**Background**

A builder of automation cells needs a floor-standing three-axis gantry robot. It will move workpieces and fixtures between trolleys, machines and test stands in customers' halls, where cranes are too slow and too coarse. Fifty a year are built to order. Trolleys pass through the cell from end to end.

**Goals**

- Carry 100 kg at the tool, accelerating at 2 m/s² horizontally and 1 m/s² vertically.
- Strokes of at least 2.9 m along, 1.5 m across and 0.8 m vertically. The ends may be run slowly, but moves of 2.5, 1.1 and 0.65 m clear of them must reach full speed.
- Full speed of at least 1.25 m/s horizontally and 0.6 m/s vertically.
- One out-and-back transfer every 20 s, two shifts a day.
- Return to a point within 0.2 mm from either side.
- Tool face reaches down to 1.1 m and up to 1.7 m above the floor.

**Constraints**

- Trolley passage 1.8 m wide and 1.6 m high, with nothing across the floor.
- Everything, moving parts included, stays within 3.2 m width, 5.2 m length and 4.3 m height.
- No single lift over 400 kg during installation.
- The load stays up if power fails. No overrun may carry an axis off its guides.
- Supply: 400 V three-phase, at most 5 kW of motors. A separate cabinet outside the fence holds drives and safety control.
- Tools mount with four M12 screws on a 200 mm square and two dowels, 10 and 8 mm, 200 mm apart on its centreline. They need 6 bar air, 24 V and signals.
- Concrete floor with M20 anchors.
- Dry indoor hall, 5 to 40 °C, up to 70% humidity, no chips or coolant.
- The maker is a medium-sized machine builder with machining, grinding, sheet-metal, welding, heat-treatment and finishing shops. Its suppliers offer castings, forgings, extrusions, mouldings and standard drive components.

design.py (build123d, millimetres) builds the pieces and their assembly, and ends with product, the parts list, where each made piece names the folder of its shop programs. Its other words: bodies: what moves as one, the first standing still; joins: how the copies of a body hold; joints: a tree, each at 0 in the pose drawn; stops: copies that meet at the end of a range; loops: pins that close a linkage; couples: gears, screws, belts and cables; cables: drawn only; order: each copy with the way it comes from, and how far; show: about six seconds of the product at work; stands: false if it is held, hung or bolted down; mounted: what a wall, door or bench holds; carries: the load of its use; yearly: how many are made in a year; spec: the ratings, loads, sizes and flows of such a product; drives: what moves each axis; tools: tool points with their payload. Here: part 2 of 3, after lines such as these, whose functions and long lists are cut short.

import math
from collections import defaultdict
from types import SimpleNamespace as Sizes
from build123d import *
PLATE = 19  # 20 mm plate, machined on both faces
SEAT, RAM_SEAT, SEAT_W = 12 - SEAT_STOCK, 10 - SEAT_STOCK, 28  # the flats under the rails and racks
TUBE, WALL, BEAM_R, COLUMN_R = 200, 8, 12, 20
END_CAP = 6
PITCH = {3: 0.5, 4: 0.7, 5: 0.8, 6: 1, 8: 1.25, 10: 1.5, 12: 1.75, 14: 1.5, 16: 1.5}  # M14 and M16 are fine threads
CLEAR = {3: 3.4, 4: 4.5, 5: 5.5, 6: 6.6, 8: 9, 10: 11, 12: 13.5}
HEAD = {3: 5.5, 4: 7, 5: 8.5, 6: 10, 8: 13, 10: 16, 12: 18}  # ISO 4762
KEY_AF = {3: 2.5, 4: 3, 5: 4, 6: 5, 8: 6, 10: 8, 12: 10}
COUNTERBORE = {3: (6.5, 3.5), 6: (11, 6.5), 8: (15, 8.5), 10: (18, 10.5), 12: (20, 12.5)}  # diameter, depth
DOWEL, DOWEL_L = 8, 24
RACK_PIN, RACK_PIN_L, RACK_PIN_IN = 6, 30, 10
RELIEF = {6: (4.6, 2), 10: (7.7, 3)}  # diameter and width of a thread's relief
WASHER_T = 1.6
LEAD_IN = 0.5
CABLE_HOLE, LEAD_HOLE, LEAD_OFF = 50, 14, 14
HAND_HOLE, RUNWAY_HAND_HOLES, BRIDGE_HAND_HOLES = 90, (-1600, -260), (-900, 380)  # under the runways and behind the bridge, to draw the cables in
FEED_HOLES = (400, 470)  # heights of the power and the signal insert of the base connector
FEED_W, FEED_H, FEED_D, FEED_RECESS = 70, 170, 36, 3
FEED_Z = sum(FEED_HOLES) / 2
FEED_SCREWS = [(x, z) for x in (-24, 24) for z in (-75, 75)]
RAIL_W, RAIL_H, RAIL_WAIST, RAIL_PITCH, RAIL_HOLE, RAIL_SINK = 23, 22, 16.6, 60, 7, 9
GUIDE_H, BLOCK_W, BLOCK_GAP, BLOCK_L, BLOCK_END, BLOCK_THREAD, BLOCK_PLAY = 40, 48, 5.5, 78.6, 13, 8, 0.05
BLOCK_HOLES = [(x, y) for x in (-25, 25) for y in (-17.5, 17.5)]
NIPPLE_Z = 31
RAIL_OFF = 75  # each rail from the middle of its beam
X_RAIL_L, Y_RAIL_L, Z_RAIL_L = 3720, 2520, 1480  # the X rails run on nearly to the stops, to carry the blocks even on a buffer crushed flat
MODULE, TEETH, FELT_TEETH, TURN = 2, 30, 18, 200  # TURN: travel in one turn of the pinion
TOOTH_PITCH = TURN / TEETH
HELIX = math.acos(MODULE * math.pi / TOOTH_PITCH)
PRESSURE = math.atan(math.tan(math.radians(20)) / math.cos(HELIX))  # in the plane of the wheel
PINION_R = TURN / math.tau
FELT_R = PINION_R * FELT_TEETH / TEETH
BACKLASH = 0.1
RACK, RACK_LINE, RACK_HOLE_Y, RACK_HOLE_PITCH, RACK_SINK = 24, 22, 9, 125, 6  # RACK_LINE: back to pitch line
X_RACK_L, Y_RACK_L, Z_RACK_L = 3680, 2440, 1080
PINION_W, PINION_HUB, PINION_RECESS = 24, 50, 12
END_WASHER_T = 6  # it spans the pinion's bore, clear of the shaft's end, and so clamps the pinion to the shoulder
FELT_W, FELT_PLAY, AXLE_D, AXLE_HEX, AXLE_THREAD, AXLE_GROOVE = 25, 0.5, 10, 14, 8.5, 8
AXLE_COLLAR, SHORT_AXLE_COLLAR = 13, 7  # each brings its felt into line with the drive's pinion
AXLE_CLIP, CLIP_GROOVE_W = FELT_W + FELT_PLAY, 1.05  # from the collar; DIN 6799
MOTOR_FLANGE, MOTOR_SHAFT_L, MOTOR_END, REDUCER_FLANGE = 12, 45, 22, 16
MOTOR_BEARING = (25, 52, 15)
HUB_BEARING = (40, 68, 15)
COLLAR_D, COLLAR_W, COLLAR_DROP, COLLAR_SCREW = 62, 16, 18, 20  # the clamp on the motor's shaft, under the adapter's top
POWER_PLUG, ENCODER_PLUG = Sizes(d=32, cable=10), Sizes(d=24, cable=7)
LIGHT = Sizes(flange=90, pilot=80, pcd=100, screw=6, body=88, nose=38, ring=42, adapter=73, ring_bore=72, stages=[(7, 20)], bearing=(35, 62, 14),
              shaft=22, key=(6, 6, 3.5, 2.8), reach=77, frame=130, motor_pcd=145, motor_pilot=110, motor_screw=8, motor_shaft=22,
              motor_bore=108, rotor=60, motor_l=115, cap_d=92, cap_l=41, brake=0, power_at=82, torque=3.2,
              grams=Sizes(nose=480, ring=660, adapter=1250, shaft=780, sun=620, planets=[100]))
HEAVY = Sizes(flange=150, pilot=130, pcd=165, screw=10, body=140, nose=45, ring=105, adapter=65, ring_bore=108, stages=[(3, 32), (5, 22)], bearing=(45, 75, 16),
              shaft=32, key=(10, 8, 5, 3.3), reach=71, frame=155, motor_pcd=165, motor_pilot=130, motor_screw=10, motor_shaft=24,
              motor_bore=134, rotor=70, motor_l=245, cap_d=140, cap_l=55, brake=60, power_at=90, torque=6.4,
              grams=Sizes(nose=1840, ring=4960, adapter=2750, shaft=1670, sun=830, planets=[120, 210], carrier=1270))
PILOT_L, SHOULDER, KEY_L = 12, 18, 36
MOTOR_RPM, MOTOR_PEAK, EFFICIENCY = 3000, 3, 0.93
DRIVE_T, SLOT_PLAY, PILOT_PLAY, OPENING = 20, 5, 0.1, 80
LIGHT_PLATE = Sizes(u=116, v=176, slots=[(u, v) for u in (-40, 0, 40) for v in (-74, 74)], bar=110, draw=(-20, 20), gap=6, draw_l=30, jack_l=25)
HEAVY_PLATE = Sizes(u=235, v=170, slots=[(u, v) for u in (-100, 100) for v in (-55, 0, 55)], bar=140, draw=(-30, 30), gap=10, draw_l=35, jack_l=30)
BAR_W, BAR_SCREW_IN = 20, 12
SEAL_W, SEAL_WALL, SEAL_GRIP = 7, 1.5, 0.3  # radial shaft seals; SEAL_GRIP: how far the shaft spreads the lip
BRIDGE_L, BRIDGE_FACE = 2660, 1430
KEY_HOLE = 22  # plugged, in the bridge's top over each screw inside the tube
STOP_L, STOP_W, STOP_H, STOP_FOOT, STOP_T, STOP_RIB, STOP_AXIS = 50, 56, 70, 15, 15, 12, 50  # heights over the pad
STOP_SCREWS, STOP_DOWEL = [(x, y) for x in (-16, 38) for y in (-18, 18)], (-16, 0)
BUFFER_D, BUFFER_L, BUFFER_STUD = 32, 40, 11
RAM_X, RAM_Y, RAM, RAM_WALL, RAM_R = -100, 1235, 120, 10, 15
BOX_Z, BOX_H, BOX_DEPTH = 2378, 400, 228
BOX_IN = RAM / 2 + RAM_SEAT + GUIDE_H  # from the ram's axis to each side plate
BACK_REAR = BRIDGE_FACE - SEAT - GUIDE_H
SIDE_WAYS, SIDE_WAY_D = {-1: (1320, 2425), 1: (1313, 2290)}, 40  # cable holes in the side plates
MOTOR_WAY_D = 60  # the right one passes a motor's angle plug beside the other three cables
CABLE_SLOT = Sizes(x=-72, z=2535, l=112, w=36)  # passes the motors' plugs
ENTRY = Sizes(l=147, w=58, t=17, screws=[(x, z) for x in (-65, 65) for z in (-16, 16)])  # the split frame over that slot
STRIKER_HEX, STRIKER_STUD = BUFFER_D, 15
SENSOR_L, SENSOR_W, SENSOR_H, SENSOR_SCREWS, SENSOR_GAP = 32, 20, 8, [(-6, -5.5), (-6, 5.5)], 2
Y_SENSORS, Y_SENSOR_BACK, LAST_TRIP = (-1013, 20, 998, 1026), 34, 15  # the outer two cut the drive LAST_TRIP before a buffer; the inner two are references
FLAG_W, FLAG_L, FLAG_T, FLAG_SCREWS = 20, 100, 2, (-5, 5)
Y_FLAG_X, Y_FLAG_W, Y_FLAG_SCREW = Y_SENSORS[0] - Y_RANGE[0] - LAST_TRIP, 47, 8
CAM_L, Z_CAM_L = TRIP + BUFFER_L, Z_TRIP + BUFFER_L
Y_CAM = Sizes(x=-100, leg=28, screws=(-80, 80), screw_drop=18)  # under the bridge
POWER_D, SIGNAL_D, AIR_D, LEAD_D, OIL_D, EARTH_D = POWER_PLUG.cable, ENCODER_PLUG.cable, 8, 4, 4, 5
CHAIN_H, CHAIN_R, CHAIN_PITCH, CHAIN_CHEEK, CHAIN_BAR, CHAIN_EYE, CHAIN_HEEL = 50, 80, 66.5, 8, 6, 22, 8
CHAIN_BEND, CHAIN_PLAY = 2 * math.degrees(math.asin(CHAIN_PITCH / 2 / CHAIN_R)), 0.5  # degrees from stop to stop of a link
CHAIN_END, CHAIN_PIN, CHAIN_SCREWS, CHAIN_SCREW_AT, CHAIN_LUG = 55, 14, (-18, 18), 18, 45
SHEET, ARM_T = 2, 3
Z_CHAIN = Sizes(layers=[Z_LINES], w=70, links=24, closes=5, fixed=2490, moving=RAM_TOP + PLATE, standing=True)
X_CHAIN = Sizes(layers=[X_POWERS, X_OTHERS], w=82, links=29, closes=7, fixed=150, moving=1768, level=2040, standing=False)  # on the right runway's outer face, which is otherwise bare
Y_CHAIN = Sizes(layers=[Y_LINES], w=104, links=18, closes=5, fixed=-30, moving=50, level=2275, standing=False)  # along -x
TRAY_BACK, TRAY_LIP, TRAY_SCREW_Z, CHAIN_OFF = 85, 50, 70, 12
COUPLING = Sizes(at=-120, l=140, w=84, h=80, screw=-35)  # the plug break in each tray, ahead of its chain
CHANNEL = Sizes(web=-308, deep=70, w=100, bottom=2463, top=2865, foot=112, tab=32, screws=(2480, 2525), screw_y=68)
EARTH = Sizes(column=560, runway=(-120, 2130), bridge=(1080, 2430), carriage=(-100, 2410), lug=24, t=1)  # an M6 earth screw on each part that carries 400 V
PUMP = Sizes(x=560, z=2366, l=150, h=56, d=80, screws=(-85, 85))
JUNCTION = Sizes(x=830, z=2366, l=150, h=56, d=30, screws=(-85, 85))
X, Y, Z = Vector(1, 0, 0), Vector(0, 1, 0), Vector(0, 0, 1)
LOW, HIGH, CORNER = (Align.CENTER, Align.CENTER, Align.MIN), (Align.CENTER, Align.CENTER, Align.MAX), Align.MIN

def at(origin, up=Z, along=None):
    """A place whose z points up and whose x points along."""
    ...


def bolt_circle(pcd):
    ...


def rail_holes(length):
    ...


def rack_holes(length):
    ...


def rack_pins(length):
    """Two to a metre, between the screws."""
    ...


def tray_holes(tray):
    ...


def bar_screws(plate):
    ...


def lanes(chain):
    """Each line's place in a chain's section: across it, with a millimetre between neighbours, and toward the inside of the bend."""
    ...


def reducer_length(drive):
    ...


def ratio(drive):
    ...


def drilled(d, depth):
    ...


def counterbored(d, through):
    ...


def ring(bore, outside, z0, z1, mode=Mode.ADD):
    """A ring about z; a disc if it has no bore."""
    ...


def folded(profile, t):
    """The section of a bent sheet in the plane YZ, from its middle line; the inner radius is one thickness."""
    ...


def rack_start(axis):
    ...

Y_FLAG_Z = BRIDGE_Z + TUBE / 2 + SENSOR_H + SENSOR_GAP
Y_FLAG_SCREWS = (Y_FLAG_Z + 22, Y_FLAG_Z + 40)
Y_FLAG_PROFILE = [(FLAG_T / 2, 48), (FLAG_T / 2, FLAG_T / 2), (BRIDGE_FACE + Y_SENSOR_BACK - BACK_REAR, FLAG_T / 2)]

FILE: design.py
def make_y_flag():
    with BuildPart() as flag:
        extrude(folded(Y_FLAG_PROFILE, FLAG_T), Y_FLAG_W, dir=X)
        with Locations(*[at((Y_FLAG_SCREW, 0, z - Y_FLAG_Z), -Y) for z in Y_FLAG_SCREWS]):
            drilled(CLEAR[4], FLAG_T)
    return flag.part


Y_CAM_PROFILE = [(FLAG_T / 2, -Y_CAM.leg), (FLAG_T / 2, -FLAG_T / 2), (BRIDGE_FACE + Y_SENSOR_BACK - BACK_REAR, -FLAG_T / 2)]


def make_y_cam():
    """From the back plate at y = 0 under the bridge, where it passes the two limit switches."""
    with BuildPart() as cam:
        extrude(folded(Y_CAM_PROFILE, FLAG_T), CAM_L / 2, both=True)
        with Locations(*[at((s, 0, -Y_CAM.screw_drop), -Y) for s in Y_CAM.screws]):
            drilled(CLEAR[4], FLAG_T)
    return cam.part


CHANNEL_REACH = RAM_X - BOX_IN - PLATE - CHANNEL.web
CHANNEL_HALF = [((CHANNEL.w - SHEET) / 2, SHEET / 2), ((CHANNEL.w - SHEET) / 2, CHANNEL_REACH - SHEET / 2), (CHANNEL.w / 2 + CHANNEL.tab, CHANNEL_REACH - SHEET / 2)]
CHANNEL_PROFILE = [(-y, z) for y, z in CHANNEL_HALF[::-1]] + CHANNEL_HALF


def make_chain_channel():
    """Guides the fixed run of the Z chain: a channel whose foot is a hat section on the left side plate."""
    with BuildPart() as channel:
        extrude(folded(CHANNEL_PROFILE, SHEET), CHANNEL.top - CHANNEL.bottom, dir=X)
        with Locations((CHANNEL.foot, -TUBE / 2, CHANNEL.deep)):
            Box(BOX_H, TUBE, TUBE, align=CORNER, mode=Mode.SUBTRACT)
        with Locations(*[(z - CHANNEL.bottom, s * CHANNEL.screw_y, CHANNEL_REACH) for s in (-1, 1) for z in CHANNEL.screws]):
            drilled(CLEAR[6], SHEET)
        with Locations(*[(Z_CHAIN.fixed + CHAIN_SCREW_AT - CHANNEL.bottom, s, SHEET) for s in CHAIN_SCREWS]):
            drilled(CLEAR[5], SHEET)
    return channel.part


# ======== Standard parts ========
def make_screw(d, length):
    """ISO 4762."""
    with BuildPart() as screw:
        ring(0, HEAD[d], 0, d)
        ring(0, d, -length, 0)
        with BuildSketch(Plane.XY.offset(d)):
            RegularPolygon(KEY_AF[d] / 2, 6, major_radius=False)
        extrude(amount=-0.55 * d, mode=Mode.SUBTRACT)
    return screw.part


def make_ring(bore, outside, width):
    with BuildPart() as part:
        ring(bore, outside, 0, width)
    return part.part


def make_set_screw(d, length):
    """ISO 4026."""
    with BuildPart() as part:
        ring(0, d, -length, 0)
        chamfer(part.edges().sort_by(Axis.Z)[0], d / 10)
        with BuildSketch():
            RegularPolygon(d / 4, 6, major_radius=False)
        extrude(amount=-0.55 * d, mode=Mode.SUBTRACT)
    return part.part


def make_shaft_seal(shaft, bore):
    """DIN 3760 A; its open side faces +z."""
    with BuildPart() as seal:
        ring(shaft + 1, bore, 0, SEAL_WALL)
        ring(bore - 2 * SEAL_WALL, bore, 0, SEAL_W)
        ring(shaft + 1, shaft + 3, 0, SEAL_W - 2)
        ring(shaft - 2 * SEAL_GRIP, shaft + 3, SEAL_W - 3, SEAL_W - 1)
    return seal.part


def make_dowel(d, length):
    with BuildPart() as dowel:
        ring(0, d, 0, length)
        chamfer(dowel.edges().filter_by(GeomType.CIRCLE), d / 10)
    return dowel.part


def make_e_clip():
    with BuildPart() as clip:
        ring(AXLE_GROOVE, 16, 0, 1)
        with Locations((8, 0, 0)):
            Box(16, 6.6, 2, mode=Mode.SUBTRACT)
    return clip.part


def make_key(drive):
    """DIN 6885 A."""
    with BuildPart() as key:
        with BuildSketch():
            SlotOverall(KEY_L, drive.key[0])
        extrude(amount=drive.key[1])
    return key.part


def make_buffer():
    with BuildPart() as buffer:
        ring(0, BUFFER_D, 0, BUFFER_L)
        fillet(buffer.edges().sort_by(Axis.Z)[-1], BUFFER_D / 4)
        ring(0, 8, -BUFFER_STUD, 0)
    return buffer.part


# ======== Guides ========
def rail_section(play):
    w, n, h = RAIL_W / 2 + play, RAIL_WAIST / 2 + play, RAIL_H
    half = [(w, 0), (w, h * 0.45), (n, h * 0.58), (n, h * 0.68), (w, h * 0.8), (w, h * 0.95 + play), (w - h * 0.05, h + play)]
    with BuildSketch(Plane.YZ) as section:
        Polygon(*half, *[(-y, z) for y, z in half[::-1]], align=None)
    return section.sketch


def make_rail(length):
    with BuildPart() as rail:
        extrude(rail_section(0), length / 2, both=True)
        with Locations(*[(x, 0, RAIL_H) for x in rail_holes(length)]):
            drilled(RAIL_HOLE, RAIL_H)
            drilled(COUNTERBORE[6][0], RAIL_SINK)
    return rail.part


END_SCREWS, END_SCREW_Z = (-18, 18), 20


def make_guide_block():
    with BuildPart() as block:
        with Locations((0, 0, GUIDE_H)):
            Box(BLOCK_L, BLOCK_W, GUIDE_H - BLOCK_GAP, align=HIGH)
        chamfer(block.edges().filter_by(Axis.X).group_by(Axis.Z)[-1], 0.8)
        extrude(rail_section(BLOCK_PLAY), BLOCK_L, both=True, mode=Mode.SUBTRACT)
        with Locations((0, 0, GUIDE_H)), Locations(*BLOCK_HOLES):
            drilled(6, BLOCK_THREAD)
        with Locations(*[at((end * BLOCK_L / 2, y, END_SCREW_Z), X * end) for end in (-1, 1) for y in END_SCREWS]):
            drilled(3, 6)
    return block.part


def make_block_end():
    """The plastic ball return with its wiper and grease port; its two screws are drawn as studs"""
    with BuildPart() as end:
        with Locations((BLOCK_END / 2, 0, BLOCK_GAP)):
            Box(BLOCK_END, BLOCK_W - 1, GUIDE_H - BLOCK_GAP - 1.5, align=LOW)
        chamfer(end.edges().filter_by(Axis.X).group_by(Axis.Z)[-1], 2)
        extrude(rail_section(0.15), BLOCK_L, both=True, mode=Mode.SUBTRACT)
        with Locations(*[at((0, y, END_SCREW_Z), -X) for y in END_SCREWS]):
            Cylinder(1.5, 5, align=LOW)
        with Locations(at((BLOCK_END, 0, NIPPLE_Z), X)):
            drilled(6, 7)
    return end.part


def make_grease_nipple():
    with BuildPart() as nipple:
        with BuildSketch():
            RegularPolygon(4, 6, major_radius=False)
        extrude(amount=4)
        ring(0, 6, -5, 0)
        ring(0, 4.5, 4, 7)
        with Locations((0, 0, 8.5)):
            Sphere(3.25)
    return nipple.part


def make_angle_nipple():
    """DIN 71412 C; its head points along +x, out from under the plate that hides it."""
    with BuildPart() as nipple:
        Box(9, 9, 11, align=LOW)
        ring(0, 6, -5, 0)
        with Locations(at((4.5, 0, 6.5), X)):
            Cylinder(2.25, 5, align=LOW)
            with Locations((0, 0, 6.5)):
                Sphere(3.25)
    return nipple.part


# ======== Racks and pinions ========
def make_rack(length):
    """Its back lies on y = 0 and its teeth point to +y; each end runs down the middle of a gap."""
    tip, root, lean = RACK_LINE + MODULE, RACK_LINE - 1.25 * MODULE, math.tan(PRESSURE)
    gap = TOOTH_PITCH / 4 + BACKLASH / 4
    teeth = [(k * TOOTH_PITCH + x, y) for k in range(round(length / TOOTH_PITCH))
             for x, y in ((gap - 1.25 * MODULE * lean, root), (gap + MODULE * lean, tip), (TOOTH_PITCH - gap - MODULE * lean, tip), (TOOTH_PITCH - gap + 1.25 * MODULE * lean, root))]
    with BuildPart() as rack:
        with BuildSketch() as section:
            Polygon((0, 0), (length, 0), (length, root), *teeth[::-1], (0, root), align=None)
        extrude(section.sketch, RACK / math.cos(HELIX), dir=(math.sin(HELIX), 0, math.cos(HELIX)))
        with Locations(*[(x, RACK_HOLE_Y, RACK) for x in rack_holes(length)]):
            drilled(RAIL_HOLE, RACK)
            drilled(COUNTERBORE[6][0], RACK_SINK)
        with Locations(*[(x, RACK_HOLE_Y, RACK) for x in rack_pins(length)]):
            drilled(RACK_PIN, RACK)
    return rack.part


def helical_wheel(teeth, width, thinning):
    """Right-handed involute teeth; one of them points along +x at z = 0."""
    r = teeth * TOOTH_PITCH / math.tau
    base, tip, root = r * math.cos(PRESSURE), r + MODULE, r - 1.25 * MODULE

    def flank(radius, k, side):
        roll = math.acos(min(base / radius, 1))
        half = (TOOTH_PITCH / 2 - thinning) / (2 * r) + math.tan(PRESSURE) - PRESSURE - math.tan(roll) + roll
        angle = k * math.tau / teeth + side * half
        return radius * math.cos(angle), radius * math.sin(angle)

    edges = []
    for k in range(teeth):
        edges += [Edge.make_three_point_arc(*[flank(s, k, -1) for s in (root, r, tip)]), Edge.make_line(flank(tip, k, -1), flank(tip, k, 1)),
                  Edge.make_three_point_arc(*[flank(s, k, 1) for s in (tip, r, root)]), Edge.make_line(flank(root, k, 1), flank(root, k + 1, -1))]
    return Solid.extrude_linear_with_rotation(Face(Wire(edges)), (0, 0, 0), (0, 0, width), math.degrees(width * math.tan(HELIX) / r))


def make_pinion(drive):
    length = drive.reach - SHOULDER
    with BuildPart() as pinion:
        add(helical_wheel(TEETH, PINION_W, BACKLASH / 2 + 0.1))
        ring(0, PINION_HUB, PINION_W, length)
        ring(0, drive.shaft, 0, length, Mode.SUBTRACT)
        ring(0, drive.shaft + 10, 0, PINION_RECESS, Mode.SUBTRACT)
        with Locations((0, -drive.key[0] / 2, PINION_RECESS)):
            Box(drive.shaft / 2 + drive.key[3], drive.key[0], length, align=CORNER, mode=Mode.SUBTRACT)
    return pinion.part


def make_felt_pinion():
    with BuildPart() as felt:
        add(helical_wheel(FELT_TEETH, FELT_W, 0.4))
        ring(0, AXLE_D + 0.1, 0, FELT_W, Mode.SUBTRACT)
    return felt.part


# ======== Planetary reducer: origin on its mounting face, the output points to -z ========
# Its wheels are drawn plain, and the planets fast on their carrier
def stage_sizes(drive, k):
    """Height of the carrier's underside, the sun's and the planets' diameters, and the planets' width."""
    sun = drive.ring_bore / (drive.stages[k][0] - 1)
    return drive.nose + 1 + sum(width + 14 for _, width in drive.stages[:k]), sun, (drive.ring_bore - sun) / 2, drive.stages[k][1]


def planet_places(drive, k):
    z, sun, planet, _ = stage_sizes(drive, k)
    return [Rot(0, 0, 120 * n) * Pos((sun + planet) / 2, 0, z + 10) for n in range(3)]


def carrier(drive, k):
    z, _, _, width = stage_sizes(drive, k)
    ring(0, drive.ring_bore - 6, z, z + 9)
    with Locations(*planet_places(drive, k)), Locations((0, 0, -1)):
        Cylinder(5, width + 2, align=LOW)


def make_reducer_nose(drive):
    with BuildPart() as nose:
        with BuildSketch():
            RectangleRounded(drive.flange, drive.flange, 8)
        extrude(amount=REDUCER_FLANGE)
        ring(0, drive.body - 4, REDUCER_FLANGE, drive.nose)
        ring(0, drive.pilot - 0.02, -PILOT_L, 0)
        chamfer(nose.edges().sort_by(Axis.Z)[0], LEAD_IN)
        ring(0, drive.bearing[1], -PILOT_L, drive.nose, Mode.SUBTRACT)
        with Locations(*[at((x, y, 0), -Z) for x, y in bolt_circle(drive.pcd)]):
            drilled(drive.screw, REDUCER_FLANGE)
    return nose.part


def make_ring_gear(drive):
    with BuildPart() as gear:
        ring(drive.ring_bore, drive.body, 0, drive.ring)
        chamfer(gear.edges().filter_by(GeomType.CIRCLE).group_by(SortBy.RADIUS)[-1], 1)
        if drive is HEAVY:  # four flutes along the case
            with PolarLocations(drive.body / 2 + 3, 4, 45):
                Cylinder(8, drive.ring, align=LOW, mode=Mode.SUBTRACT)
    return gear.part


def make_reducer_adapter(drive):
    with BuildPart() as adapter:
        with BuildSketch():
            RectangleRounded(drive.body + 2, drive.body + 2, drive.body / 3)
        extrude(amount=drive.adapter - 24)
        with BuildSketch(Plane.XY.offset(drive.adapter - 24)):
            RectangleRounded(drive.frame, drive.frame, 10)
        extrude(amount=24)
        ring(0, HUB_BEARING[1], 0, drive.adapter, Mode.SUBTRACT)
        with Locations((0, 0, drive.adapter)):
            drilled(drive.motor_pilot, 6)
            with Locations(*bolt_circle(drive.motor_pcd)):
                drilled(drive.motor_screw, 18)
        with Locations(Pos(0, 0, -drive.nose - drive.ring) * collar_screw(drive)):  # the way to the clamp's screw
            Cylinder(5.5, drive.frame, align=LOW, mode=Mode.SUBTRACT)
    return adapter.part


def shaft_end(drive):
    return PINION_RECESS + 1 - drive.reach


def key_place(drive):
    return at((drive.shaft / 2 - drive.key[2], 0, (shaft_end(drive) - SHOULDER) / 2), X, Z)


def make_output_shaft(drive):
    with BuildPart() as shaft:
        ring(0, drive.shaft, shaft_end(drive), -SHOULDER)
        chamfer(shaft.edges().sort_by(Axis.Z)[0], LEAD_IN)
        ring(0, drive.bearing[0], -SHOULDER, drive.nose + 1)
        carrier(drive, 0)
        with BuildSketch(Plane(key_place(drive))):
            SlotOverall(KEY_L, drive.key[0])
        extrude(amount=drive.key[1], mode=Mode.SUBTRACT)
        with Locations(at((0, 0, shaft_end(drive)), -Z)):
            drilled(8, 19)
    return shaft.part


def make_first_carrier(drive):
    """The carrier of the input stage, in one with the sun of the output stage."""
    z, sun, _, _ = stage_sizes(drive, 0)
    with BuildPart() as part:
        ring(0, sun - 0.1, z + 10, stage_sizes(drive, 1)[0])
        carrier(drive, 1)
    return part.part


def collar_screw(drive):
    return at((-8, COLLAR_SCREW, reducer_length(drive) - COLLAR_DROP), -X)


def make_sun_shaft(drive):
    z, sun, _, _ = stage_sizes(drive, len(drive.stages) - 1)
    top = reducer_length(drive)
    with BuildPart() as shaft:
        ring(0, sun - 0.1, z + 10, drive.nose + drive.ring)
        ring(0, HUB_BEARING[0], drive.nose + drive.ring, top - 10)
        ring(0, COLLAR_D, top - COLLAR_DROP - COLLAR_W / 2, top - COLLAR_DROP + COLLAR_W / 2)
        ring(0, drive.motor_shaft, top - MOTOR_SHAFT_L - 1, top, Mode.SUBTRACT)
        with Locations((0, COLLAR_D / 2, top)):  # the slit of the clamping hub
            Box(1.5, COLLAR_D, MOTOR_SHAFT_L - 8, align=HIGH, mode=Mode.SUBTRACT)
        with Locations(collar_screw(drive)):
            Cylinder(5.5, COLLAR_D / 2, align=LOW, mode=Mode.SUBTRACT)
            drilled(CLEAR[6], 8)
            drilled(6, COLLAR_D / 2)
    return shaft.part


# ======== Servo motor: origin on its flange, the shaft points to -z and the sockets to +y ========
# Its parts are drawn solid, without slots and hollows, and their grams are estimated for a motor of this rating
PLUG_IN = 4


def socket_places(drive):
    return [(POWER_PLUG, at((0, drive.frame / 2 + 18, drive.power_at), Y, X)), (ENCODER_PLUG, at((0, drive.cap_d / 2 + 2, drive.motor_l + drive.cap_l - 18), Y, X))]


def make_motor_housing(drive):
    with BuildPart() as housing:
        with BuildSketch():
            RectangleRounded(drive.frame, drive.frame, 10)
        extrude(amount=MOTOR_FLANGE)
        with BuildSketch(Plane.XY.offset(MOTOR_FLANGE)):
            RectangleRounded(drive.frame - 2, drive.frame - 2, 10)
            with Locations(*bolt_circle(drive.motor_pcd + 20)):  # room for the flange screws
                RectangleRounded(32, 32, 9, mode=Mode.SUBTRACT)
            with PolarLocations(drive.frame / 2 - 1, 4), GridLocations(1, 48, 1, 2):  # shallow flutes
                Rectangle(3, 5, mode=Mode.SUBTRACT)
        extrude(amount=drive.motor_l - MOTOR_FLANGE)
        ring(0, drive.cap_d, drive.motor_l, drive.motor_l + drive.cap_l)
        fillet(housing.edges().sort_by(Axis.Z)[-1], 5)
        ring(0, drive.motor_pilot - 0.03, -5, 0)
        for plug, place in socket_places(drive):
            with Locations(place):
                Cylinder(plug.d / 2 - 2, place.position.Y - drive.cap_d / 2 + 3, align=HIGH)
                drilled(plug.d - 10, PLUG_IN)
        with Locations((0, drive.frame / 2 - 1, drive.power_at)):
            Box(42, 14, 42)
        ring(0, drive.motor_bore, MOTOR_END, drive.motor_l - MOTOR_END, Mode.SUBTRACT)
        ring(0, MOTOR_BEARING[1], -5, drive.motor_l, Mode.SUBTRACT)
        ring(0, drive.cap_d - 10, drive.motor_l, drive.motor_l + drive.cap_l - 4, Mode.SUBTRACT)
        with Locations((0, 0, MOTOR_FLANGE)), Locations(*bolt_circle(drive.motor_pcd)):
            drilled(CLEAR[drive.motor_screw], MOTOR_FLANGE)
    return housing.part


def stack(drive):
    """Where the laminations begin and end."""
    return MOTOR_END + 14, drive.motor_l - MOTOR_END - drive.brake - 14


def make_stator(drive):
    z0, z1 = stack(drive)
    with BuildPart() as stator:
        ring(drive.rotor + 1, drive.motor_bore, z0, z1)
        ring(drive.rotor + 8, drive.motor_bore - 8, z0 - 11, z1 + 11)  # the end windings
    return stator.part


def make_rotor(drive):
    with BuildPart() as rotor:
        ring(0, drive.motor_shaft, -MOTOR_SHAFT_L, -5)
        chamfer(rotor.edges().sort_by(Axis.Z)[0], LEAD_IN)
        ring(0, MOTOR_BEARING[0], -5, drive.motor_l - 2)
        ring(0, 30, MOTOR_END, drive.motor_l - MOTOR_END)
        ring(0, drive.rotor, *stack(drive))
        ring(0, 9, drive.motor_l - 2, drive.motor_l + 20)
        if drive.brake:
            ring(0, 80, drive.motor_l - MOTOR_END - drive.brake + 8, drive.motor_l - MOTOR_END - drive.brake + 14)  # the brake disc
    return rotor.part


def make_brake(drive):
    """Magnet body, springs and plates round the rotor's disc."""
    z = drive.motor_l - MOTOR_END - drive.brake
    with BuildPart() as brake:
        ring(34, 100, z + 2, z + drive.brake)
        ring(0, 82, z + 7.8, z + 14.2, Mode.SUBTRACT)
    return brake.part


def make_encoder():
    with BuildPart() as encoder:
        ring(9.2, 48, 3, 26)
        ring(44, 60, 0, 3)
    return encoder.part


def make_plug(plug):
    """A keyed angle plug whose cable leaves along +x; its coupling nut is drawn as a thread on the plug"""
    with BuildPart() as part:
        ring(0, plug.d - 10, -PLUG_IN, 0)
        ring(0, plug.d, 0, plug.d + 2)
        fillet(part.edges().sort_by(Axis.Z)[-1], plug.d / 4)
        with Locations(at((0, 0, plug.d / 2), X)):
            Cylinder(plug.cable / 2 + 4, plug.d / 2 + 8, align=LOW)
    return part.part


# ======== Electrical and oil parts ========
def make_sensor():
    """It senses over its +x end; the lead leaves at -x."""
    with BuildPart() as sensor:
        Box(SENSOR_L, SENSOR_W, SENSOR_H, align=LOW)
        chamfer(sensor.edges().filter_by(Axis.Z), 1.5)
        with Locations((0, 0, SENSOR_H)), Locations(*SENSOR_SCREWS):
            counterbored(3, SENSOR_H)
    return sensor.part


def make_base_connector():
    with BuildPart() as connector:
        Box(FEED_W, FEED_H, 5, align=LOW)
        with BuildSketch(Plane.XY.offset(5)):
            RectangleRounded(FEED_W - 10, FEED_H - 36, 8)
        extrude(amount=FEED_D - 5)
        with Locations(*[(0, z - FEED_Z, FEED_D) for z in FEED_HOLES]):
            Box(46, 52, 12, align=HIGH, mode=Mode.SUBTRACT)
        with Locations(*[at((0, z - FEED_Z, 0), -Z) for z in FEED_HOLES]):  # room for the grommets
            drilled(CABLE_HOLE + 8, FEED_RECESS)
        with Locations((0, 0, 5)), Locations(*FEED_SCREWS):
            drilled(CLEAR[5], 5)
    return connector.part


def make_coupling(way):
    """Half of an in-line heavy-duty connector: the housing (-1) with its two locking levers, or the hood (1). They mate at x = 0."""
    with BuildPart() as half:
        with Locations((way * COUPLING.l / 4, 0, 0)):
            Box(COUPLING.l / 2, COUPLING.w, COUPLING.h, align=LOW)
        fillet(half.edges().filter_by(Axis.X), 6)
        if way < 0:
            with Locations(*[(0, s, COUPLING.h) for s in CHAIN_SCREWS]):
                Box(50, 14, 5, align=LOW)
            with Locations(*[at((COUPLING.screw, s, 0), -Z) for s in CHAIN_SCREWS]):
                drilled(5, 8)
    return half.part


def make_cable_entry():
    """Its two halves close round the plugged cables, and split rubber inserts grip each one; drawn as one piece"""
    with BuildPart() as entry:
        with BuildSketch():
            RectangleRounded(ENTRY.l, ENTRY.w, 5)
            with Locations(*ENTRY.screws):
                Circle(CLEAR[5] / 2, mode=Mode.SUBTRACT)
            for lane in lanes(Y_CHAIN).values():
                with Locations((lane.across, 0)):
                    Circle(lane.d / 2, mode=Mode.SUBTRACT)
        extrude(amount=ENTRY.t)
    return entry.part


def make_wall_unit(unit):
    """The oil pump or the junction box, with an ear at each end."""
    with BuildPart() as box:
        Box(unit.l, unit.h, unit.d, align=LOW)
        fillet(box.edges().filter_by(Axis.Z), 10)
        Box(unit.l + 40, 24, 4, align=LOW)
        with Locations(*[(s, 0, 4) for s in unit.screws]):
            drilled(CLEAR[6], 4)
    return box.part


def make_earth_lug():
    """A crimped ring terminal; its wire leaves along +x."""
    with BuildPart() as lug:
        with BuildSketch():
            Circle(6)
            Rectangle(EARTH.lug, 6, align=(Align.MIN, Align.CENTER))
            Circle(3.2, mode=Mode.SUBTRACT)
        extrude(amount=EARTH.t)
        with Locations(at((EARTH.lug, 0, 3.6), X)):
            Cylinder(3.5, 12, align=HIGH)
    return lug.part

def make_grommet(hole, wall, blind=False):
    with BuildPart() as grommet:
        ring(hole - 6, hole + 6, 0, 2)
        ring(hole - 6, hole, -wall, 0)
        with Locations((0, 0, -wall)):  # the lip that snaps through, with its lead-in
            Cone(hole / 2 - 1, hole / 2 + hole / 20, 3, align=HIGH)
        ring(0, hole - 6, -wall - 3, 0, Mode.SUBTRACT)
        if blind:
            ring(0, hole, 0, 2)
    return grommet.part


ELBOW_AXIS, ELBOW_REACH = 12, 18.5


def make_elbow():
    with BuildPart() as elbow:
        with BuildSketch():
            RegularPolygon(5, 6, major_radius=False)
        extrude(amount=4)
        ring(0, 6, -5, 0)
        ring(0, 9, 4, ELBOW_AXIS)
        with Locations(at((-5.25, 0, ELBOW_AXIS), X)):
            Cylinder(5.25, ELBOW_REACH + 5.25, align=LOW)
        ring(0, 2.8, -5, ELBOW_AXIS, Mode.SUBTRACT)
        with Locations(at((ELBOW_REACH, 0, ELBOW_AXIS), X)):
            drilled(4, ELBOW_REACH + 1)
    return elbow.part


FITTING_H = 24


def make_fitting(thread, bore, depth):
    """The tool's socket or its air union, screwed in from inside the ram; it ends flush with the tool's face."""
    with BuildPart() as fitting:
        with BuildSketch():
            RegularPolygon(thread / 2 + 2, 6, major_radius=False)
        extrude(amount=8)
        ring(0, thread, -PLATE, FITTING_H)
        ring(0, bore, -PLATE, depth - PLATE, Mode.SUBTRACT)
    return fitting.part


# ======== Cable chains: a link runs along x from pin to pin, and the chain bends toward +z ========
def cheeks(chain, x0, x1, socket, pin):
    """Both side plates from x0 to x1. A link's socket end embraces the pin end of the link before it; a heel stops it straight, and a bevel fully bent."""
    outer, middle, inner = (chain.w / 2 - k * CHAIN_CHEEK / 2 for k in range(3))
    r, heel = CHAIN_H / 2, CHAIN_HEEL + 0.25
    bevel = [Vector(x, r + 0.2).rotate(Axis.Z, CHAIN_BEND + CHAIN_PLAY) for x in (0, 20)]
    room = [(-heel, -r - 1), (-heel, 0), *[(p.X, p.Y) for p in bevel], (1, bevel[1].Y), (1, -r - 1)]
    for side in (-1, 1):
        for y0, y1, eye, has_eye, other, has_other, way in ((middle, outer, x0, socket, x1, pin, 1), (inner, middle, x1, pin, x0, socket, -1)):
            with BuildSketch(Plane.XZ.offset(-side * y0)) as half:
                with Locations(((x0 + x1) / 2, 0)):
                    Rectangle(x1 - x0, CHAIN_H)
                if has_eye:
                    with Locations((eye - way * CHAIN_HEEL / 2, -CHAIN_EYE + 1.5)):
                        Rectangle(CHAIN_HEEL, 6)
                    with Locations((eye, 0)):
                        Circle(CHAIN_EYE)
                        if way > 0:
                            Circle(CHAIN_PIN / 2 + 0.05, mode=Mode.SUBTRACT)
                if has_other:
                    with Locations((other, 0)):
                        Circle(CHAIN_EYE + 0.4, mode=Mode.SUBTRACT)
                        Polygon(*[(way * x, z) for x, z in room[::-way]], align=None, mode=Mode.SUBTRACT)
            extrude(half.sketch, y1 - y0, dir=Y * side)
        if pin:
            with Locations(at((x1, side * middle, 0), Y * side)):
                Cylinder(CHAIN_PIN / 2, outer - middle - 0.5, align=LOW)


def cross_bars(chain, x):
    with Locations(*[(x, 0, z * (CHAIN_H - CHAIN_BAR) / 2) for z in (-1, 1)]):
        Box(26, chain.w - 2 * CHAIN_CHEEK, CHAIN_BAR)


def make_chain_link(chain):
    with BuildPart() as link:
        cheeks(chain, 0, CHAIN_PITCH, True, True)
        cross_bars(chain, CHAIN_PITCH / 2 + 4)
    return link.part


def make_chain_start(chain):
    """The fixed end bracket; its pin is at the origin."""
    with BuildPart() as bracket:
        cheeks(chain, -CHAIN_END, 0, False, True)
        cross_bars(chain, CHAIN_SCREW_AT - CHAIN_END)
        with Locations(*[at((CHAIN_SCREW_AT - CHAIN_END, s, -CHAIN_H / 2), -Z) for s in CHAIN_SCREWS]):
            drilled(5, CHAIN_BAR)
    return bracket.part


def make_chain_end(chain):
    """The moving end bracket; its socket is at the origin."""
    with BuildPart() as bracket:
        cheeks(chain, 0, CHAIN_END, True, False)
        cross_bars(chain, CHAIN_END - CHAIN_SCREW_AT)
        if chain.standing:  # a lug at each side
            with Locations(*[at((CHAIN_END - 4, side * CHAIN_LUG, 0), -X) for side in (-1, 1)]):
                Box(2 * CHAIN_LUG - chain.w, 30, 4, align=HIGH)
                drilled(CLEAR[5], 4)
        else:
            with Locations(*[at((CHAIN_END - CHAIN_SCREW_AT, s, -CHAIN_H / 2), -Z) for s in CHAIN_SCREWS]):
                drilled(5, CHAIN_BAR)
    return bracket.part


def make_strain_relief(chain):
    """A comb between the cross bars of an end bracket. The bars snap open, and each line is pressed into its slot from the side."""
    with BuildPart() as comb:
        with BuildSketch(Plane.YZ):
            Rectangle(chain.w - 2 * CHAIN_CHEEK, CHAIN_H - 2 * CHAIN_BAR)
            for lane in lanes(chain).values():
                with Locations((-lane.across, lane.inward)):
                    Circle(lane.d / 2, mode=Mode.SUBTRACT)
                    Rectangle(0.7 * lane.d, CHAIN_H, align=(Align.CENTER, Align.MAX if lane.inward < 0 else Align.MIN), mode=Mode.SUBTRACT)
        extrude(amount=5, both=True)
    return comb.part


def chain_pins(chain, shift=0):
    """The pins, from the fixed end along +x, round the bend and back at z = 2 R; also where the bend lies. shift moves the other end along x."""

    def on_loop(s, bend):
        angle = min(max((s - bend) / CHAIN_R, 0), math.pi)
        return min(s, bend) + CHAIN_R * math.sin(angle) - max(s - bend - math.pi * CHAIN_R, 0), CHAIN_R * (1 - math.cos(angle))

    def walk(bend):
        s, pins = CHAIN_END, [(CHAIN_END, 0)]
        for _ in range(chain.links):
            for _ in range(12):
                s += CHAIN_PITCH - math.dist(on_loop(s, bend), pins[-1])
            pins.append(on_loop(s, bend))
        return pins

    bend = chain.links * CHAIN_PITCH / 2
    for _ in range(12):
        bend += (chain.moving + shift - chain.fixed + CHAIN_END - walk(bend)[-1][0]) / 2
    return [Vector(x, 0, z) for x, z in walk(bend)], bend


def chain_bends(chain, shift=0):
    """The angle at each pin."""
    pins, _ = chain_pins(chain, shift)
    headings = [0, *(math.degrees(math.atan2(abs(b.Z - a.Z), b.X - a.X)) for a, b in zip(pins, pins[1:])), 180]
    return [b - a for a, b in zip(headings, headings[1:])]


# ======== The list of pieces ========
OCHRE, ALUMINIUM, BLACK = "#b9a13e paint", "anodised aluminium", "#2f2f30 paint"
STEEL, ALLOY = "mild steel S235", "aluminium 6061-T6"
PIECES, SHAPES = {}, {}


def made(name, material=STEEL, finish=OCHRE):
    folder = name.lower().replace(" ", "_")
    PIECES[name], SHAPES[name] = {"folder": folder, "material": material, "finish": finish}, globals()["make_" + folder]


def bought(name, title, shape, *sizes, **facts):
    PIECES[name], SHAPES[name] = {"bought": title, **facts}, lambda: shape(*sizes)


def thread(d, start, end, male=False, pitch=None):
    return {"male": male, "d": d, "pitch": pitch or PITCH[d], "from": list(start), "to": list(end)}


def screw(d, length):
    bought(name := f"Screw M{d}x{length}", f"ISO4762 M{d}x{length}", make_screw, d, length)
    return name


for name in ("Base plate", "Column tube", "Feed column tube", "Gusset", "Column cap", "Runway pad", "Left runway tube", "Right runway tube", "Bridge tube", "End cap",
             "X rail seat", "Y rail seat", "X rack seat", "Y rack seat", "Bridge foot", "Saddle", "Back plate", "Front plate", "Left side plate", "Right side plate",
             "Buffer lug", "Ram tube", "Tool plate", "Top plate", "Z rail seat", "Z rack seat", "Stop pad", "Z cam"):
    made(name)
for name in ("X tray", "Y tray", "X chain arm", "Y chain arm", "X cam", "Y cam"):
    made(name, "steel DC01")
for name in ("Stop foot", "Stop upright", "Stop rib"):
    made(name, finish=BLACK)
for name in ("Light drive plate", "Heavy drive plate", "Light draw bar", "Heavy draw bar", "Ram bracket", "Sensor spacer"):
    made(name, ALLOY, ALUMINIUM)
for name in ("X flag", "Y flag"):
    made(name, "steel DC01", "zinc steel")
for name in ("Light end washer", "Heavy end washer", "Dog"):
    made(name, finish="zinc steel")
made("Chain channel", "steel DC01", "#d8d8da paint")
made("Striker", "free-cutting steel 11SMnPb30")
made("Short striker", "free-cutting steel 11SMnPb30", BLACK)
for name in ("Oiler axle", "Short oiler axle"):
    made(name, "free-cutting steel 11SMnPb30", "zinc steel")
    PIECES[name]["threads"] = [thread(6, (0, 0, -AXLE_THREAD), (0, 0, -RELIEF[6][1]), male=True)]
for name in ("Striker", "Short striker"):
    PIECES[name]["threads"] = [thread(10, (0, 0, -STRIKER_STUD), (0, 0, -RELIEF[10][1]), male=True)]

for axis, length in (("X", X_RAIL_L), ("Y", Y_RAIL_L), ("Z", Z_RAIL_L)):
    bought(f"{axis} rail", f"profile rail 25, {length} long", make_rail, length, material="bearing steel", finish="#dcdcdc steel", grams=round(3.2 * length))
BLOCK = "guide block 25 long for profile rail, four rows of balls, 32.7 kN"
bought("Guide block", BLOCK, make_guide_block, material="bearing steel", finish="ground steel", grams=640,
       threads=[thread(6, (x, y, GUIDE_H), (x, y, GUIDE_H - BLOCK_THREAD)) for x, y in BLOCK_HOLES]
       + [thread(3, (end * BLOCK_L / 2, y, END_SCREW_Z), (end * (BLOCK_L / 2 - 6), y, END_SCREW_Z)) for end in (-1, 1) for y in END_SCREWS])
bought("Block end", BLOCK, make_block_end, material="acetal (POM)", finish="#c8281e plastic", grams=20,
       threads=[thread(6, (BLOCK_END, 0, NIPPLE_Z), (BLOCK_END - 7, 0, NIPPLE_Z)), *[thread(3, (0, y, END_SCREW_Z), (-5, y, END_SCREW_Z), male=True) for y in END_SCREWS]])
for name, shape in (("Grease nipple", make_grease_nipple), ("Angle nipple", make_angle_nipple)):
    bought(name, BLOCK, shape, material="steel", finish="zinc steel", grams=4, threads=[thread(6, (0, 0, 0), (0, 0, -5), male=True)])
for axis, length in (("X", X_RACK_L), ("Y", Y_RACK_L), ("Z", Z_RACK_L)):  # the joints between its metre lengths are left out
    bought(f"{axis} rack", f"helical rack, module 2, 24 x 24, run of {length}, hardened and ground", make_rack, length, material="steel C45", finish="blackened steel", grams=round(4.1 * length))
bought("Felt pinion", f"felt oiling pinion, module 2, 18 teeth, helical, {FELT_W} wide", make_felt_pinion, material="felt", finish="#cfc6ae felt", grams=11)

for size, drive, watts, case, band, heavy in (("Light", LIGHT, 1000, "#d5d6d8 paint", "blackened steel", 1), ("Heavy", HEAVY, 2000, "#6f7074 paint", "#6f7074 paint", 2)):
    bought(f"{size} pinion", f"helical pinion for rack, module 2, 30 teeth, bore {drive.shaft} H7 with keyway, case-hardened and ground", make_pinion, drive,
           material="case-hardening steel 16MnCr5", finish="blackened steel", grams=round(1000 - 12 * drive.shaft))
    bought(f"{size} key", f"parallel key DIN6885 A {drive.key[0]} x {drive.key[1]} x {KEY_L}, steel C45", make_key, drive, material="steel C45", finish="bright steel", grams=9 * heavy)
    unit, steel = f"planetary reducer size {drive.flange}, {ratio(drive)}:1, backlash 3 arcmin", {"material": "steel", "finish": "ground steel"}
    bought(f"{size} reducer nose", unit, make_reducer_nose, drive, material="aluminium", finish=case, grams=drive.grams.nose,
           threads=[thread(drive.screw, (x, y, 0), (x, y, REDUCER_FLANGE)) for x, y in bolt_circle(drive.pcd)])
    bought(f"{size} ring gear", unit, make_ring_gear, drive, material="steel", finish=band, grams=drive.grams.ring)
    bought(f"{size} reducer adapter", unit, make_reducer_adapter, drive, material="aluminium", finish=case, grams=drive.grams.adapter,
           threads=[thread(drive.motor_screw, (x, y, drive.adapter), (x, y, drive.adapter - 18)) for x, y in bolt_circle(drive.motor_pcd)])
    bought(f"{size} output shaft", unit, make_output_shaft, drive, **steel, grams=drive.grams.shaft, threads=[thread(8, (0, 0, shaft_end(drive)), (0, 0, shaft_end(drive) + 19))])
    bought(f"{size} sun shaft", unit, make_sun_shaft, drive, **steel, grams=drive.grams.sun,
           threads=[thread(6, *[(collar_screw(drive) * Pos(0, 0, -s)).position for s in (8.75, 28)])])
    bought(f"{size} output bearing", unit, make_ring, drive.bearing[0] + 0.04, *drive.bearing[1:], **steel, grams=150 * heavy)
    bought(f"{size} hub bearing", unit, make_ring, HUB_BEARING[0] + 0.04, *HUB_BEARING[1:], **steel, grams=190)
    bought(f"{size} output seal", unit, make_shaft_seal, *drive.bearing[:2], material="rubber NBR", finish="black rubber", grams=15)
    for k in range(len(drive.stages)):
        _, _, planet, width = stage_sizes(drive, k)
        bought(f"{size} planet {'AB'[k]}", unit, make_ring, 10, planet - 0.1, width, **steel, grams=drive.grams.planets[k])
    if drive is HEAVY:
        bought("Heavy first carrier", unit, make_first_carrier, drive, **steel, grams=drive.grams.carrier)
    unit = f"AC servo motor 400 V {watts} W, {drive.torque} N m at {MOTOR_RPM} rpm, flange FF{drive.motor_pcd}, 23-bit multi-turn encoder" + ", 24 V spring brake 12 N m" * bool(drive.brake)
    bought(f"{size} motor housing", unit, make_motor_housing, drive, material="aluminium", finish="#343436 paint", grams=2000 * heavy,
           threads=[thread(plug.d - 10, place.position, place.position - Y * PLUG_IN, pitch=1) for plug, place in socket_places(drive)])
    bought(f"{size} stator", unit, make_stator, drive, material="electrical steel", finish="copper", grams=2200 * heavy)
    bought(f"{size} rotor", unit, make_rotor, drive, **steel, grams=1400 * heavy)
    bought(f"{size} motor bearing", unit, make_ring, MOTOR_BEARING[0] + 0.04, *MOTOR_BEARING[1:], **steel, grams=130)
    bought(f"{size} motor seal", unit, make_shaft_seal, *MOTOR_BEARING[:2], material="rubber NBR", finish="black rubber", grams=10)
    bought(f"{size} encoder", unit, make_encoder, material="PBT-GF30", finish="green plastic", grams=60)
    if drive.brake:
        bought("Heavy brake", unit, make_brake, drive, material="steel", finish="blackened steel", grams=1600)
bought("Power plug", "M23 keyed angle plug, 630 V 20 A, three phases, earth and brake pair", make_plug, POWER_PLUG, material="zinc", finish="#343436 paint", grams=110,
       threads=[thread(POWER_PLUG.d - 10, (0, 0, 0), (0, 0, -PLUG_IN), male=True, pitch=1)])
bought("Encoder plug", "M17 keyed angle plug, 9 pins, shielded", make_plug, ENCODER_PLUG, material="zinc", finish="#343436 paint", grams=50,
       threads=[thread(ENCODER_PLUG.d - 10, (0, 0, 0), (0, 0, -PLUG_IN), male=True, pitch=1)])
bought("Sensor", "flat inductive proximity switch 24 V PNP, 5 mm, three-core lead", make_sensor, material="PBT-GF30", finish="#33302c plastic", grams=25)
bought("Base connector", "keyed heavy-duty panel connector, modular, 630 V 20 A power, signal and air inserts, earth contact", make_base_connector, material="aluminium", finish="grey paint", grams=450)
bought("Oil pump", "automatic lubricator 24 V 5 W, 250 ml, four outlets", make_wall_unit, PUMP, material="PA6-GF30", finish="dark grey plastic", grams=1100)
bought("Junction box", "sensor junction box 24 V 4 A, ten M8 ports", make_wall_unit, JUNCTION, material="PBT-GF30", finish="dark grey plastic", grams=250)
bought("Grommet", f"rubber grommet for a {CABLE_HOLE} hole in {WALL} mm plate", make_grommet, CABLE_HOLE, WALL, material="rubber EPDM", finish="black rubber", grams=10)
bought("Lead grommet", f"rubber grommet for a {LEAD_HOLE} hole in {WALL} mm plate", make_grommet, LEAD_HOLE, WALL, material="rubber EPDM", finish="black rubber", grams=2)
bought("Side grommet", f"rubber grommet for a {SIDE_WAY_D} hole in {PLATE} mm plate", make_grommet, SIDE_WAY_D, PLATE, material="rubber EPDM", finish="black rubber", grams=12)
bought("Motor way grommet", f"rubber grommet for a {MOTOR_WAY_D} hole in {PLATE} mm plate", make_grommet, MOTOR_WAY_D, PLATE, material="rubber EPDM", finish="black rubber", grams=18)
bought("Key hole plug", f"blind grommet for a {KEY_HOLE} hole in {WALL} mm plate", make_grommet, KEY_HOLE, WALL, True, material="TPE", finish="#b9a13e plastic", grams=3)
bought("Hand hole plug", f"blind grommet for a {HAND_HOLE} hole in {WALL} mm plate", make_grommet, HAND_HOLE, WALL, True, material="rubber EPDM", finish="black rubber", grams=35)
bought("Cable entry", f"split cable entry frame with strain relief, for a {CABLE_SLOT.l} x {CABLE_SLOT.w} cut-out", make_cable_entry, material="PA6-GF30", finish="#2e2e2f plastic", grams=120)
unit, facts = "keyed heavy-duty in-line connector with cable glands, modular, 630 V 20 A power, shielded signal, air and oil inserts, earth contact", {"material": "aluminium", "finish": "grey paint"}
bought("Coupling housing", unit, make_coupling, -1, **facts, grams=520, threads=[thread(5, (COUPLING.screw, s, 0), (COUPLING.screw, s, 8)) for s in CHAIN_SCREWS])
bought("Coupling hood", unit, make_coupling, 1, **facts, grams=450)
bought("Earth lug", "crimp ring terminal M6, 6 mm2, serrated, for the protective earth", make_earth_lug, material="copper", finish="tin", grams=4)
bought("Oil elbow", "push-in elbow M6 with sealant on its thread, 4 mm tube, swivelling, 10 bar", make_elbow, material="brass", finish="nickel", grams=6, threads=[thread(6, (0, 0, 0), (0, 0, -5), male=True)])
bought("Tool socket", "keyed M12 socket, 8 pins, 24 V 2 A, M16 x 1.5 panel thread", make_fitting, 16, 12, 10, material="brass", finish="nickel", grams=30, threads=[thread(16, (0, 0, 0), (0, 0, -PLATE), male=True)])
bought("Air fitting", "push-in bulkhead union M14 x 1.5, 8 mm tube at both ends, 10 bar", make_fitting, 14, AIR_D, FITTING_H + PLATE, material="brass", finish="nickel", grams=25, threads=[thread(14, (0, 0, 0), (0, 0, -PLATE), male=True)])
for name, finish in (("Buffer", "#38383c rubber"), ("Ram buffer", "#e8c83c plastic")):
    bought(name, f"polyurethane buffer {BUFFER_D} x {BUFFER_L}, 80 J in 20 mm, M8 stud", make_buffer, material="TPU", finish=finish, grams=55, threads=[thread(8, (0, 0, 0), (0, 0, -BUFFER_STUD), male=True)])
for axis, chain in (("X", X_CHAIN), ("Y", Y_CHAIN), ("Z", Z_CHAIN)):
    unit, facts = f"cable drag chain {CHAIN_H} x {chain.w}, R{CHAIN_R}, {chain.links} links, end brackets with brass thread inserts", {"material": "PA6-GF30", "finish": "#2e2e2f plastic"}
    link = round(60 + 0.4 * chain.w)
    start, end = ([thread(5, (x, s, -CHAIN_H / 2), (x, s, CHAIN_BAR - CHAIN_H / 2)) for s in CHAIN_SCREWS] for x in (CHAIN_SCREW_AT - CHAIN_END, CHAIN_END - CHAIN_SCREW_AT))
    bought(f"{axis} chain link", unit, make_chain_link, chain, **facts, grams=link)
    bought(f"{axis} strain relief", f"cable clamp comb for drag chain {CHAIN_H} x {chain.w}", make_strain_relief, chain, **facts, grams=round(0.4 * chain.w))
    bought(f"{axis} chain start", unit, make_chain_start, chain, **facts, grams=link, threads=start)
    bought(f"{axis} chain end", unit, make_chain_end, chain, **facts, grams=link, threads=[] if chain.standing else end)
bought("Dowel", f"ISO2338 {DOWEL}x{DOWEL_L}", make_dowel, DOWEL, DOWEL_L)
bought("Rack pin", f"ISO2338 {RACK_PIN}x{RACK_PIN_L}", make_dowel, RACK_PIN, RACK_PIN_L)
for plate in (LIGHT_PLATE, HEAVY_PLATE):
    bought(f"Set screw M6x{plate.jack_l}", f"ISO4026 M6x{plate.jack_l}", make_set_screw, 6, plate.jack_l)
bought("Washer", "ISO7089 M8", make_ring, 8.4, 16, WASHER_T)
bought("E clip", f"DIN6799 {AXLE_GROOVE}", make_e_clip)

# ======== Putting it together ========
PLACES, BODIES = defaultdict(list), defaultdict(list, frame=[])
JOINS, JOINTS, LOOPS, COUPLES, DRIVES, GROUPS = [], [], [], [], [], []


def way_of(place, way=Z):
    """A direction of a place, in the product's frame."""
    return Vector(*[round(v, 6) for v in (place * Pos(way)).position - place.position])


class Group:
    """Pieces that are put together in order, aside or in place."""

    def __init__(self, name, body):
        self.name, self.body, self.steps = name, body, []

    def copy(self, piece, place, body=None):
        PLACES[piece].append(place)
        BODIES[body or self.body].append(name := f"{piece}-{len(PLACES[piece])}")
        return name

    def step(self, names, way, travel):
        self.steps.append({"put": names, "from": list(way), "travel": travel})

    def fit(self, piece, *places, way=Z, travel=60, body=None):
        """Each copy comes in from its own direction way."""
        names, sides = [self.copy(piece, place, body) for place in places], defaultdict(list)
        for name, place in zip(names, places):
            sides[tuple(way_of(place, way))].append(name)
        for side, some in sides.items():
            self.step(some, side, travel)
        return names

    def weld(self, piece, places, *others, way=Z):
        """MAG fillet welds."""
        names = [self.fit(piece, place, way=way)[0] for place in places]
        JOINS.extend([name, other, "weld"] for name in names for other in others)
        return names

    def screws(self, d, length, place, points, lift, body=None, clear=5, aside=None):
        """aside: the way they come to their holes, where something stands further out on their axis."""
        names = self.fit(screw(d, length), *[place * Pos(x, y, lift) for x, y in points], travel=length + clear, body=body)
        if aside:
            self.steps[-1] = {"put": names, "path": [list(way_of(place) * (length + clear)), list(aside)]}

    def pins(self, piece, holder, *places):
        JOINS.extend([name, holder, "press"] for name in self.fit(piece, *places, travel=35))

    def take(self, group, way=None, travel=100, **how):
        GROUPS.append({"group": group.name, "steps": group.steps})
        self.steps.append({"put": ["@" + group.name], **(how or {"from": list(way), "travel": travel})})


def sunk(d, thickness=PLATE):
    """Height of a counterbored screw's seat over the far face."""
    return thickness - COUNTERBORE[d][1]


def hinge(name, on, place):
    JOINTS.append({"name": name, "type": "hinge", "on": on, "moves": name, "at": list(place.position), "axis": list(way_of(place))})


def fit_blocks(group, places, ends, come_from, travel=60, sideways=None):
    """ends: the end of each block that has the nipple; sideways: the way that an angle nipple points there, or 0 for a straight one."""
    for place, end, turn in zip(places, ends, sideways or [0] * len(ends)):
        port = place * at((end * (BLOCK_L / 2 + BLOCK_END), 0, NIPPLE_Z), X * end, Y * (turn or 1))
        parts = [group.copy("Guide block", place), *[group.copy("Block end", place * Rot(0, 0, half) * Pos(BLOCK_L / 2, 0, 0)) for half in (0, 180)],
                 group.copy("Angle nipple" if turn else "Grease nipple", port)]
        group.step(parts, come_from, travel)


def weld_seats(group, tube, axis, rail, rails, rack, start):
    """rails: the middle of each rail, with its shoulder toward -y; start: where the rack starts. Returns the rack's seat."""
    seat, = group.weld(f"{axis} rack seat", [start], tube)
    group.weld(f"{axis} rail seat", [place * Pos(-rail / 2, -RAIL_W / 2, 0) for place in rails], tube)
    return seat


def fit_rail(group, piece, length, place, screw_length=20):
    """Clamped against its shoulder while the screws are tightened."""
    group.fit(piece, place)
    group.screws(6, screw_length, place, [(x, 0) for x in rail_holes(length)], RAIL_H - RAIL_SINK)


def fit_rack(group, piece, length, start, seat, screw_length=25):
    """Its back lies against the shoulder, and pins take its thrust. Their holes come 0.3 under size, and are drilled on into the seat and reamed once it is screwed down."""
    name, = group.fit(piece, start)
    group.screws(6, screw_length, start, [(x, RACK_HOLE_Y) for x in rack_holes(length)], RACK - RACK_SINK)
    group.pins("Rack pin", seat, *[start * Pos(x, RACK_HOLE_Y, -RACK_PIN_IN) for x in rack_pins(length)])
    return Sizes(name=name, start=start)


BEAM_RAILS = [Rot(0, 0, turn) * Pos(0, RAIL_OFF, 0) for turn in (180, 0)]


def weld_beam(group, piece, face, length, axis, rail, rack, stops):
    tube, = group.fit(piece, face)
    group.weld("End cap", [face * at((side * (length / 2 - END_CAP), 0, -TUBE / 2), X * side) for side in (-1, 1)], tube)
    pads = group.weld("Stop pad", [face * place for place in stops], tube)
    return tube, pads, weld_seats(group, tube, axis, rail, [face * place for place in BEAM_RAILS], rack, face * rack_start(axis))


def fit_track(group, face, axis, rail, rack, seat):
    for place in BEAM_RAILS:
        fit_rail(group, f"{axis} rail", rail, face * place * Pos(0, 0, SEAT))
    return fit_rack(group, f"{axis} rack", rack, face * rack_start(axis) * Pos(0, 0, SEAT), seat)


def fit_sensors(group, places, tube=None, screw_length=10):
    if tube:
        fit_grommets(group, tube, [place * Pos(-SENSOR_L / 2 - LEAD_OFF, 0) for place in places], "Lead grommet")
    group.fit("Sensor", *places)
    for place in places:
        group.screws(3, screw_length, place, SENSOR_SCREWS, sunk(3, SENSOR_H))


def fit_stop(group, on_beam, pad):
    stop, place = Group(f"stop {len(PLACES['Stop foot']) + 1}", group.body), on_beam * Pos(0, 0, SEAT)
    foot, = stop.fit("Stop foot", place)
    upright, = stop.weld("Stop upright", [place * at((0, 0, STOP_FOOT), X, Y)], foot, way=Y)
    stop.weld("Stop rib", [place * at((STOP_T, STOP_RIB / 2, STOP_FOOT), -Y, X)], foot, upright, way=Y)
    group.pins("Dowel", pad, place * Pos(*STOP_DOWEL, -DOWEL_L / 2))
    group.take(stop, way_of(place))
    group.screws(10, 30, place, STOP_SCREWS, STOP_FOOT)
    return group.fit("Buffer", place * at((0, 0, STOP_AXIS), -X), travel=20)[0]


def meshed(rack, place, radius):
    """The place of a wheel, turned so that a tooth stands in a gap of the rack."""
    here = (rack.start.inverse() * place).position
    offset = (here.Z * math.tan(HELIX) - here.X + TOOTH_PITCH / 2) % TOOTH_PITCH - TOOTH_PITCH / 2
    return place * Rot(0, 0, math.degrees(offset / radius) - 90)


def fit_oiler(group, name, joint, underside, rack, axle="Oiler axle", collar=AXLE_COLLAR):
    """A felt pinion on a hollow axle under a plate."""
    down = underside * Rot(180, 0, 0)
    group.fit(axle, down)
    place = meshed(rack, underside * Pos(0, 0, -collar - FELT_W - FELT_PLAY / 2), FELT_R)
    felt, = group.fit("Felt pinion", place, way=-Z, body=name)
    group.fit("E clip", down * Pos(0, 0, collar + AXLE_CLIP), way=-X, travel=15)
    hinge(name, group.body, place)
    COUPLES.append({"follows": name, "drive": joint, "ratio": math.degrees(1 / FELT_R), "between": [felt, rack.name]})


def fit_drive(group, name, joint, size, seat, rack):
    """Drive plate, reducer, pinion, draw bar, motor and plugs, on the plate face seat. Returns the places where its two cables leave."""
    drive, plate = (LIGHT, LIGHT_PLATE) if size == "Light" else (HEAVY, HEAVY_PLATE)
    face, unit = seat * Pos(0, 0, DRIVE_T), Group(f"{name} drive", group.body)
    output, rotor, up = f"{name} pinion", f"{name} rotor", way_of(seat)
    pinion_place = meshed(rack, face * Pos(0, 0, -drive.reach), PINION_R)
    shaft_place = pinion_place * Pos(0, 0, drive.reach)

    def part(piece, z=0, body=None):
        return unit.copy(f"{size} {piece}", face * Pos(0, 0, z), body)

    unit.fit(f"{size} drive plate", seat)
    shaft, sun = unit.copy(f"{size} output shaft", shaft_place, output), part("sun shaft", body=rotor)
    parts = [part("reducer nose"), part("ring gear", drive.nose), part("reducer adapter", drive.nose + drive.ring), shaft, sun, part("output seal", -PILOT_L),
             part("output bearing", -3), part("output bearing", drive.nose - drive.bearing[2]), part("hub bearing", drive.nose + drive.ring + 4),
             *[unit.copy(f"{size} planet A", shaft_place * place, output) for place in planet_places(drive, 0)]]
    train = [(output, shaft), (rotor, sun)]
    if len(drive.stages) > 1:
        middle = f"{name} first stage"
        train.insert(1, (middle, part("first carrier", body=middle)))
        parts += [train[1][1], *[unit.copy(f"{size} planet B", face * place, middle) for place in planet_places(drive, 1)]]
    unit.step(parts, up, 100)
    unit.screws(drive.screw, 25, face * Rot(180, 0, 0), bolt_circle(drive.pcd), sunk(drive.screw, DRIVE_T))
    unit.fit(f"{size} key", shaft_place * key_place(drive), travel=10, body=output)
    pinion, = unit.fit(f"{size} pinion", pinion_place, way=-Z, body=output)
    end = pinion_place * Pos(0, 0, PINION_RECESS) * Rot(180, 0, 0)
    unit.fit(f"{size} end washer", end, body=output)
    unit.fit(screw(8, 20), end * Pos(0, 0, END_WASHER_T), body=output)  # 20 N m; with thread locker, as are the screws of the reducer and the motor
    away = way_of(seat, Y)
    group.take(unit, path=[list(away * SLOT_PLAY), list(up * 100)])  # it goes in clear of the rack and is then drawn into mesh
    group.fit("Washer", *[face * Pos(u, v, 0) for u, v in plate.slots])
    group.screws(8, 35, face, plate.slots, WASHER_T)
    bar = seat * Pos(0, bar_screws(plate)[0][1], 0)
    adjuster = Group(f"{name} draw bar", group.body)
    adjuster.fit(f"{size} draw bar", bar)
    adjuster.fit(f"Set screw M6x{plate.jack_l}", seat * at((0, -plate.v / 2 - plate.jack_l, DRIVE_T / 2), -Y))
    group.take(adjuster, up)
    group.screws(6, 25, seat, bar_screws(plate), sunk(6, DRIVE_T))
    group.screws(6, plate.draw_l, bar * at((0, BAR_W / 2, DRIVE_T / 2), -Y), [(u, 0) for u in plate.draw], sunk(6, BAR_W), clear=15, aside=up * 500)

    flange = face * Pos(0, 0, reducer_length(drive)) * Rot(0, 0, 0 if drive is LIGHT else 180)

    def inside(piece, z=0, body=None):
        return group.copy(f"{size} {piece}", flange * Pos(0, 0, z), body)

    stator, spindle = inside("stator"), inside("rotor", body=rotor)
    group.step([inside("motor housing"), stator, spindle, inside("motor seal", -3), inside("motor bearing", MOTOR_END - MOTOR_BEARING[2]), inside("motor bearing", drive.motor_l - MOTOR_END),
                inside("encoder", drive.motor_l), *([inside("brake")] if drive.brake else [])], up, 80)
    group.screws(6, 20, face * collar_screw(drive), [(0, 0)], 0, body=rotor, clear=drive.frame / 2, aside=up * 500)
    JOINS.append([spindle, sun, "clamp"])
    group.screws(drive.motor_screw, 25, flange, bolt_circle(drive.motor_pcd), MOTOR_FLANGE)
    outlets = []
    for piece, (plug, place) in zip(("Power plug", "Encoder plug"), socket_places(drive)):
        group.fit(piece, flange * place, travel=20)  # held by its coupling nut
        outlets.append(flange * place * Pos(plug.d / 2 + 8, 0, plug.d / 2))

    for body, _ in train:
        hinge(body, group.body, face)
    COUPLES.append({"follows": output, "drive": joint, "ratio": 360 / TURN, "between": [pinion, rack.name]})
    COUPLES.extend({"follows": fast[0], "drive": slow[0], "ratio": stage[0], "between": [fast[1], slow[1]], "unit": True} for slow, fast, stage in zip(train, train[1:], drive.stages))
    force = round(drive.torque * ratio(drive) * EFFICIENCY / PINION_R * 1000)
    DRIVES.append({"joint": joint, "by": [stator, spindle], "rated": force, "peak": MOTOR_PEAK * force, "speed": round(MOTOR_RPM / 60 / ratio(drive) * TURN), "brake": bool(drive.brake)})
    return outlets


def fit_trays(group, piece, tray, places):
    for place in places:
        group.fit(piece, place, way=-Y)
        group.screws(6, 12, place * at((0, 0, TRAY_SCREW_Z), -Y), [(x, 0) for x in tray_holes(tray)], SHEET)
